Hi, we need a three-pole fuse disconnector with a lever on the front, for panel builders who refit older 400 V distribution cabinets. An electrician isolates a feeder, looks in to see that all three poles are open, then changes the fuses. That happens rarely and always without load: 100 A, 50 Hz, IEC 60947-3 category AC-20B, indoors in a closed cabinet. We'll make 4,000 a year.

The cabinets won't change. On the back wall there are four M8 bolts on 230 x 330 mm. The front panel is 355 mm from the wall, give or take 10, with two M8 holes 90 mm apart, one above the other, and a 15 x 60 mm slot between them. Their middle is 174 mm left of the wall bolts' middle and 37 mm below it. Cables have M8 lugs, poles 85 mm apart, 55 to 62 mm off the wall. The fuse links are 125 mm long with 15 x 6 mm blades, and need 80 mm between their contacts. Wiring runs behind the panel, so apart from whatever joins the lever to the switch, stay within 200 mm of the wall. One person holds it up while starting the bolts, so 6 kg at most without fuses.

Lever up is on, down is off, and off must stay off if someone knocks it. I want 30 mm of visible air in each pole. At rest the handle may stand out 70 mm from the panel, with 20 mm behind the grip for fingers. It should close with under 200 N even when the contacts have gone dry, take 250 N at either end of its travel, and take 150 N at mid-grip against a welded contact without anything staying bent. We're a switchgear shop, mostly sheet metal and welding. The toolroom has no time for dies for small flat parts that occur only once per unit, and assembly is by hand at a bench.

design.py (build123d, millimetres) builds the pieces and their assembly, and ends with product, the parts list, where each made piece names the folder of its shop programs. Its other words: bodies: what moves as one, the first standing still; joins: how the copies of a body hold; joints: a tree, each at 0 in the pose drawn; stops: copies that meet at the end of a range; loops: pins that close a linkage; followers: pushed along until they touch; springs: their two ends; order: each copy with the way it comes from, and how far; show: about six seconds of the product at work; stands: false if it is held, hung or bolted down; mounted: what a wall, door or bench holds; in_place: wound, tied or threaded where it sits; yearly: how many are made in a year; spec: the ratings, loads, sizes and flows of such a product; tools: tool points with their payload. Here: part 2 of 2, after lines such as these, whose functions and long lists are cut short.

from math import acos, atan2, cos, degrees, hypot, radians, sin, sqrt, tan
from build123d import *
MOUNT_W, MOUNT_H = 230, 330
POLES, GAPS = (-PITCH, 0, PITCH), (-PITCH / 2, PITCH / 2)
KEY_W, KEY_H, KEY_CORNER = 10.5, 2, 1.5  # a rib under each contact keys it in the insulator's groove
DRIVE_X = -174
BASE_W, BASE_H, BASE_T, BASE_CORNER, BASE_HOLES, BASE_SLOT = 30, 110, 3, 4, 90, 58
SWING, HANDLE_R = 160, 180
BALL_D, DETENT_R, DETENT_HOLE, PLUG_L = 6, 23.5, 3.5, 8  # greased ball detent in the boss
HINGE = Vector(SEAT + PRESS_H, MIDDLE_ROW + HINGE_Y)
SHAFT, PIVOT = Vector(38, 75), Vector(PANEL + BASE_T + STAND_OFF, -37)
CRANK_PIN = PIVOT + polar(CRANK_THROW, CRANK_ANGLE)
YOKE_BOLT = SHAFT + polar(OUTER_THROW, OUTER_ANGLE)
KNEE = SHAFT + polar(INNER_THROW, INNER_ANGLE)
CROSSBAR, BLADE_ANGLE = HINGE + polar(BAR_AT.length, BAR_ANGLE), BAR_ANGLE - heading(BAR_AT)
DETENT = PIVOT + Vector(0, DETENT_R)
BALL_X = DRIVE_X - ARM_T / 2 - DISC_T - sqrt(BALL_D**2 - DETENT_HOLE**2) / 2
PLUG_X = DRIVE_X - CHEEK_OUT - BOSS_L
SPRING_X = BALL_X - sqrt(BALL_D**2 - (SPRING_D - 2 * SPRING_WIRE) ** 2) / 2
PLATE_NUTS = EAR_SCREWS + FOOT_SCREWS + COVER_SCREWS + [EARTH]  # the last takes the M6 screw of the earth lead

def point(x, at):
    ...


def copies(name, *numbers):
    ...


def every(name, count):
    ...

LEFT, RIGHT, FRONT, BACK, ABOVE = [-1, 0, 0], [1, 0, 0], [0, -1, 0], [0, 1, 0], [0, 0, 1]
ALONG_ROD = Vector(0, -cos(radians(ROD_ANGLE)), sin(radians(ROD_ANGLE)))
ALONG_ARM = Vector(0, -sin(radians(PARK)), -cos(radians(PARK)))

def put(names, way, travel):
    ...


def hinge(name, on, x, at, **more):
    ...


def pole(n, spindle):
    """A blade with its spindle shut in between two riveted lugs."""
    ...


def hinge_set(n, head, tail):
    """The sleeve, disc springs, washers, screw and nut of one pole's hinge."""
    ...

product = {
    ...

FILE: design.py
    "joins": [
        *[[name, "Plate-1", "glue"] for name in every("Label", 2)],
        *[[name, "Plate-1", "press"] for name in every("Plate nut", len(PLATE_NUTS))],
        ["Grip-1", "Lever arm-1", "press"],  # over the tang's barbs
        ["Set screw-1", "Boss-1", "glue"],  # screwed in with thread-locking compound
        # The lug rivets are rolled over the lugs only, and clamp the blade between them
        *[[name, plate, "stake"] for n in (1, 2, 3) for name in copies("Lug rivet", 2 * n - 1, 2 * n)
          for plate in (f"Blade-{n}", *copies("Lug", 2 * n - 1, 2 * n))],
        # The link rivets are rolled over with a 0.4 shim beside the crank, so that it turns freely
        *[[f"Link rivet-{n}", name, "stake"] for n in (1, 2) for name in copies("Link", 2 * n - 1, 2 * n)],
        ["Yoke rivet-1", "Yoke-1", "stake"],
        # MAG fillet welds
        *[[name, "Shaft-1", "weld"] for name in ("Outer crank-1", *every("Inner crank", 2))],
        *[[name, "Drive base-1", "weld"] for name in every("Cheek", 2)],
        *[[name, "Lever arm-1", "weld"] for name in every("Disc", 2)],
        ["Boss-1", "Cheek-1", "weld"],
        ["Rod-1", "Hook link-1", "weld"],  # bare studding, plated with the hook link afterwards
    ],
    "joints": [
        hinge("lever", "frame", DRIVE_X, PIVOT, range=[0, SWING], holds_by=["Ball-1", "Disc-1"]),
        hinge("rod", "lever", DRIVE_X, CRANK_PIN),
        hinge("shaft", "frame", 0, SHAFT),
        hinge("left links", "shaft", GAPS[0], KNEE),
        hinge("right links", "shaft", GAPS[1], KNEE),
        hinge("blades", "frame", 0, HINGE),
        {"name": "detent", "type": "slide", "on": "frame", "moves": "ball", "at": point(BALL_X, DETENT), "axis": LEFT, "range": [0, 0.6]},
    ],
    "loops": [
        {"between": ["rod", "shaft"], "at": point(DRIVE_X, YOKE_BOLT), "axis": LEFT},
        {"between": ["left links", "blades"], "at": point(GAPS[0], CROSSBAR), "axis": LEFT},
        {"between": ["right links", "blades"], "at": point(GAPS[1], CROSSBAR), "axis": LEFT},
    ],
    "stops": [{"joint": "lever", "at": at, "between": ["Lever arm-1", "Drive base-1"]} for at in (0, SWING)],
    "followers": [{"joint": "detent", "between": ["Ball-1", "Disc-1"], "toward": -1}],
    "springs": [{"copy": "Detent spring-1", "from": ["ball", point(SPRING_X, DETENT)], "to": ["frame", point(PLUG_X + PLUG_L, DETENT)]}],
    "order": [
        {"put": ["Plate-1"]}, put(every("Plate nut", len(PLATE_NUTS)), BACK, 20),
        put(every("Insulator", 9), FRONT, 30), put(every("Insulator washer", 18), FRONT, 40),
        put(every("Lock washer", 18), FRONT, 40), put(every("Insulator screw", 18), FRONT, 60),
        put(every("Jaw", 3) + every("Hinge post", 3) + every("Fuse clip", 3), FRONT, 20),
        *[{"put": every(name, 9), "path": [[0, -KEY_H - 1, 0], [0, 0, 25]]} for name in ("Spring washer", "Contact nut")],
        put(every("Contact screw", 9), BACK, 75),  # each pole is lined up on a gauge bar before its screws are tightened
        # Each ring is hooked in lying flat, its gap passing over one leaf's edge at a time, then swung up into the seats
        {"put": every("Ring spring", 6) + every("Jaw spring", 3), "in_place": "opened"},
        pole(1, "End spindle-1"), pole(2, "Middle spindle-1"), pole(3, "End spindle-2"),
        {"group": "shaft", "steps": [
            {"put": every("Inner crank", 2)}, put("Shaft-1", LEFT, 190),  # in a welding jig, where the nibs are staked
            put("Bracket-1", LEFT, 85), put("Outer crank-1", LEFT, 15),  # welded and painted with this bracket captive
            put(copies("Link", 1, 3), LEFT, 10), put(copies("Link", 2, 4), RIGHT, 10), put(every("Link rivet", 2), LEFT, 15),
            put("@pole 2", FRONT, 50), put("Crossbar rod-1", LEFT, 145), put("@pole 1", LEFT, 50), put("@pole 3", RIGHT, 50),
            put("Bracket-2", RIGHT, 40)]},
        put("@shaft", FRONT, 100), put(copies("Lock washer", 19, 20, 21, 22), FRONT, 60), put(every("Bracket screw", 4), FRONT, 60),
        *hinge_set(2, RIGHT, LEFT),  # first, so that the driver passes through the outer pole's empty hinge hole
        *hinge_set(1, LEFT, RIGHT), *hinge_set(3, RIGHT, LEFT),
        {"group": "rod", "steps": [{"put": ["Hook link-1"]}, put("Rod-1", -ALONG_ROD, 20)]},
        {"group": "lever", "steps": [
            {"put": ["Lever arm-1"]}, put("Disc-1", LEFT, 10), put("Disc-2", RIGHT, 10), put("Grip-1", ALONG_ARM, 75),
            put("@rod", ABOVE, 60), put("Crank pin-1", LEFT, 20), put("Pivot sleeve-1", LEFT, 20)]},
        # Sleeves, crank pin, ball and the discs' faces are greased; both M8 lock nuts are tightened on their sleeves
        {"group": "drive", "steps": [
            {"put": ["Drive base-1"]}, put(every("Cheek", 2), FRONT, 20), put("Boss-1", LEFT, 20),
            put("@lever", ALONG_ROD, 220), put("Pivot bolt-1", RIGHT, 40), put("Washer-2", LEFT, 25), put("Lock nut-2", LEFT, 25),
            put("Ball-1", LEFT, 30), put("Detent spring-1", LEFT, 30), put("Set screw-1", LEFT, 15),
            put("Rod nut-2", -ALONG_ROD, 50), put("Yoke-1", -ALONG_ROD, 40), put("Yoke rivet-1", LEFT, 15),
            {"put": ["Rod nut-1"], "path": [list(ALONG_ROD * -35), [0, 0, 40]]}]},
        put("Yoke sleeve-1", LEFT, 15), put("@drive", ALONG_ROD, 40),
        put("Yoke bolt-1", LEFT, 35), put("Washer-1", RIGHT, 25), put("Lock nut-1", RIGHT, 25),
        put(every("Label", 2), FRONT, 100),
        # In the cabinet the cover follows the supply lugs
        put("Cover-1", FRONT, 100), put(every("Cover washer", 2), FRONT, 60),
        put(copies("Lock washer", 23, 24), FRONT, 60), put(every("Cover screw", 2), FRONT, 60),
    ],
    "show": [{"move": {"lever": SWING}, "seconds": 3}, {"move": {"lever": 0}, "seconds": 3}],
    "stands": False,
    "mounted": ["Plate-1", "Drive base-1"],
    "spec": {
        # It is switched without load; the fault current is that cut off by the fuses, and the loss leaves out theirs
        "volts": 400, "amps": 100, "hz": 50, "ka": 20, "watts_lost": 10, "cooling": "AN", "ip": 0,
        "size": [338, None, None], "grams": 5400,
        "swap": {"pull": FRONT, "grip": "Plate-1", "release": "cover, six cable lugs, yoke bolt, four M8 wall bolts", "live": False, "tools": True},
        "work": [{"drive": "lever", "by": "hand", "out": "blades", "travel": 50, "newtons": 20000}],
        "loads": [{"joint": "lever", "newtons": 250}],
        "mates": [["Jaw-2", "lug M8"], ["Fuse clip-2", "lug M8"], ["Fuse clip-2", "NH1 base"],
                  ["Plate-1", f"holes {MOUNT_W}"], ["Drive base-1", f"holes {BASE_HOLES}"]],
    },
}
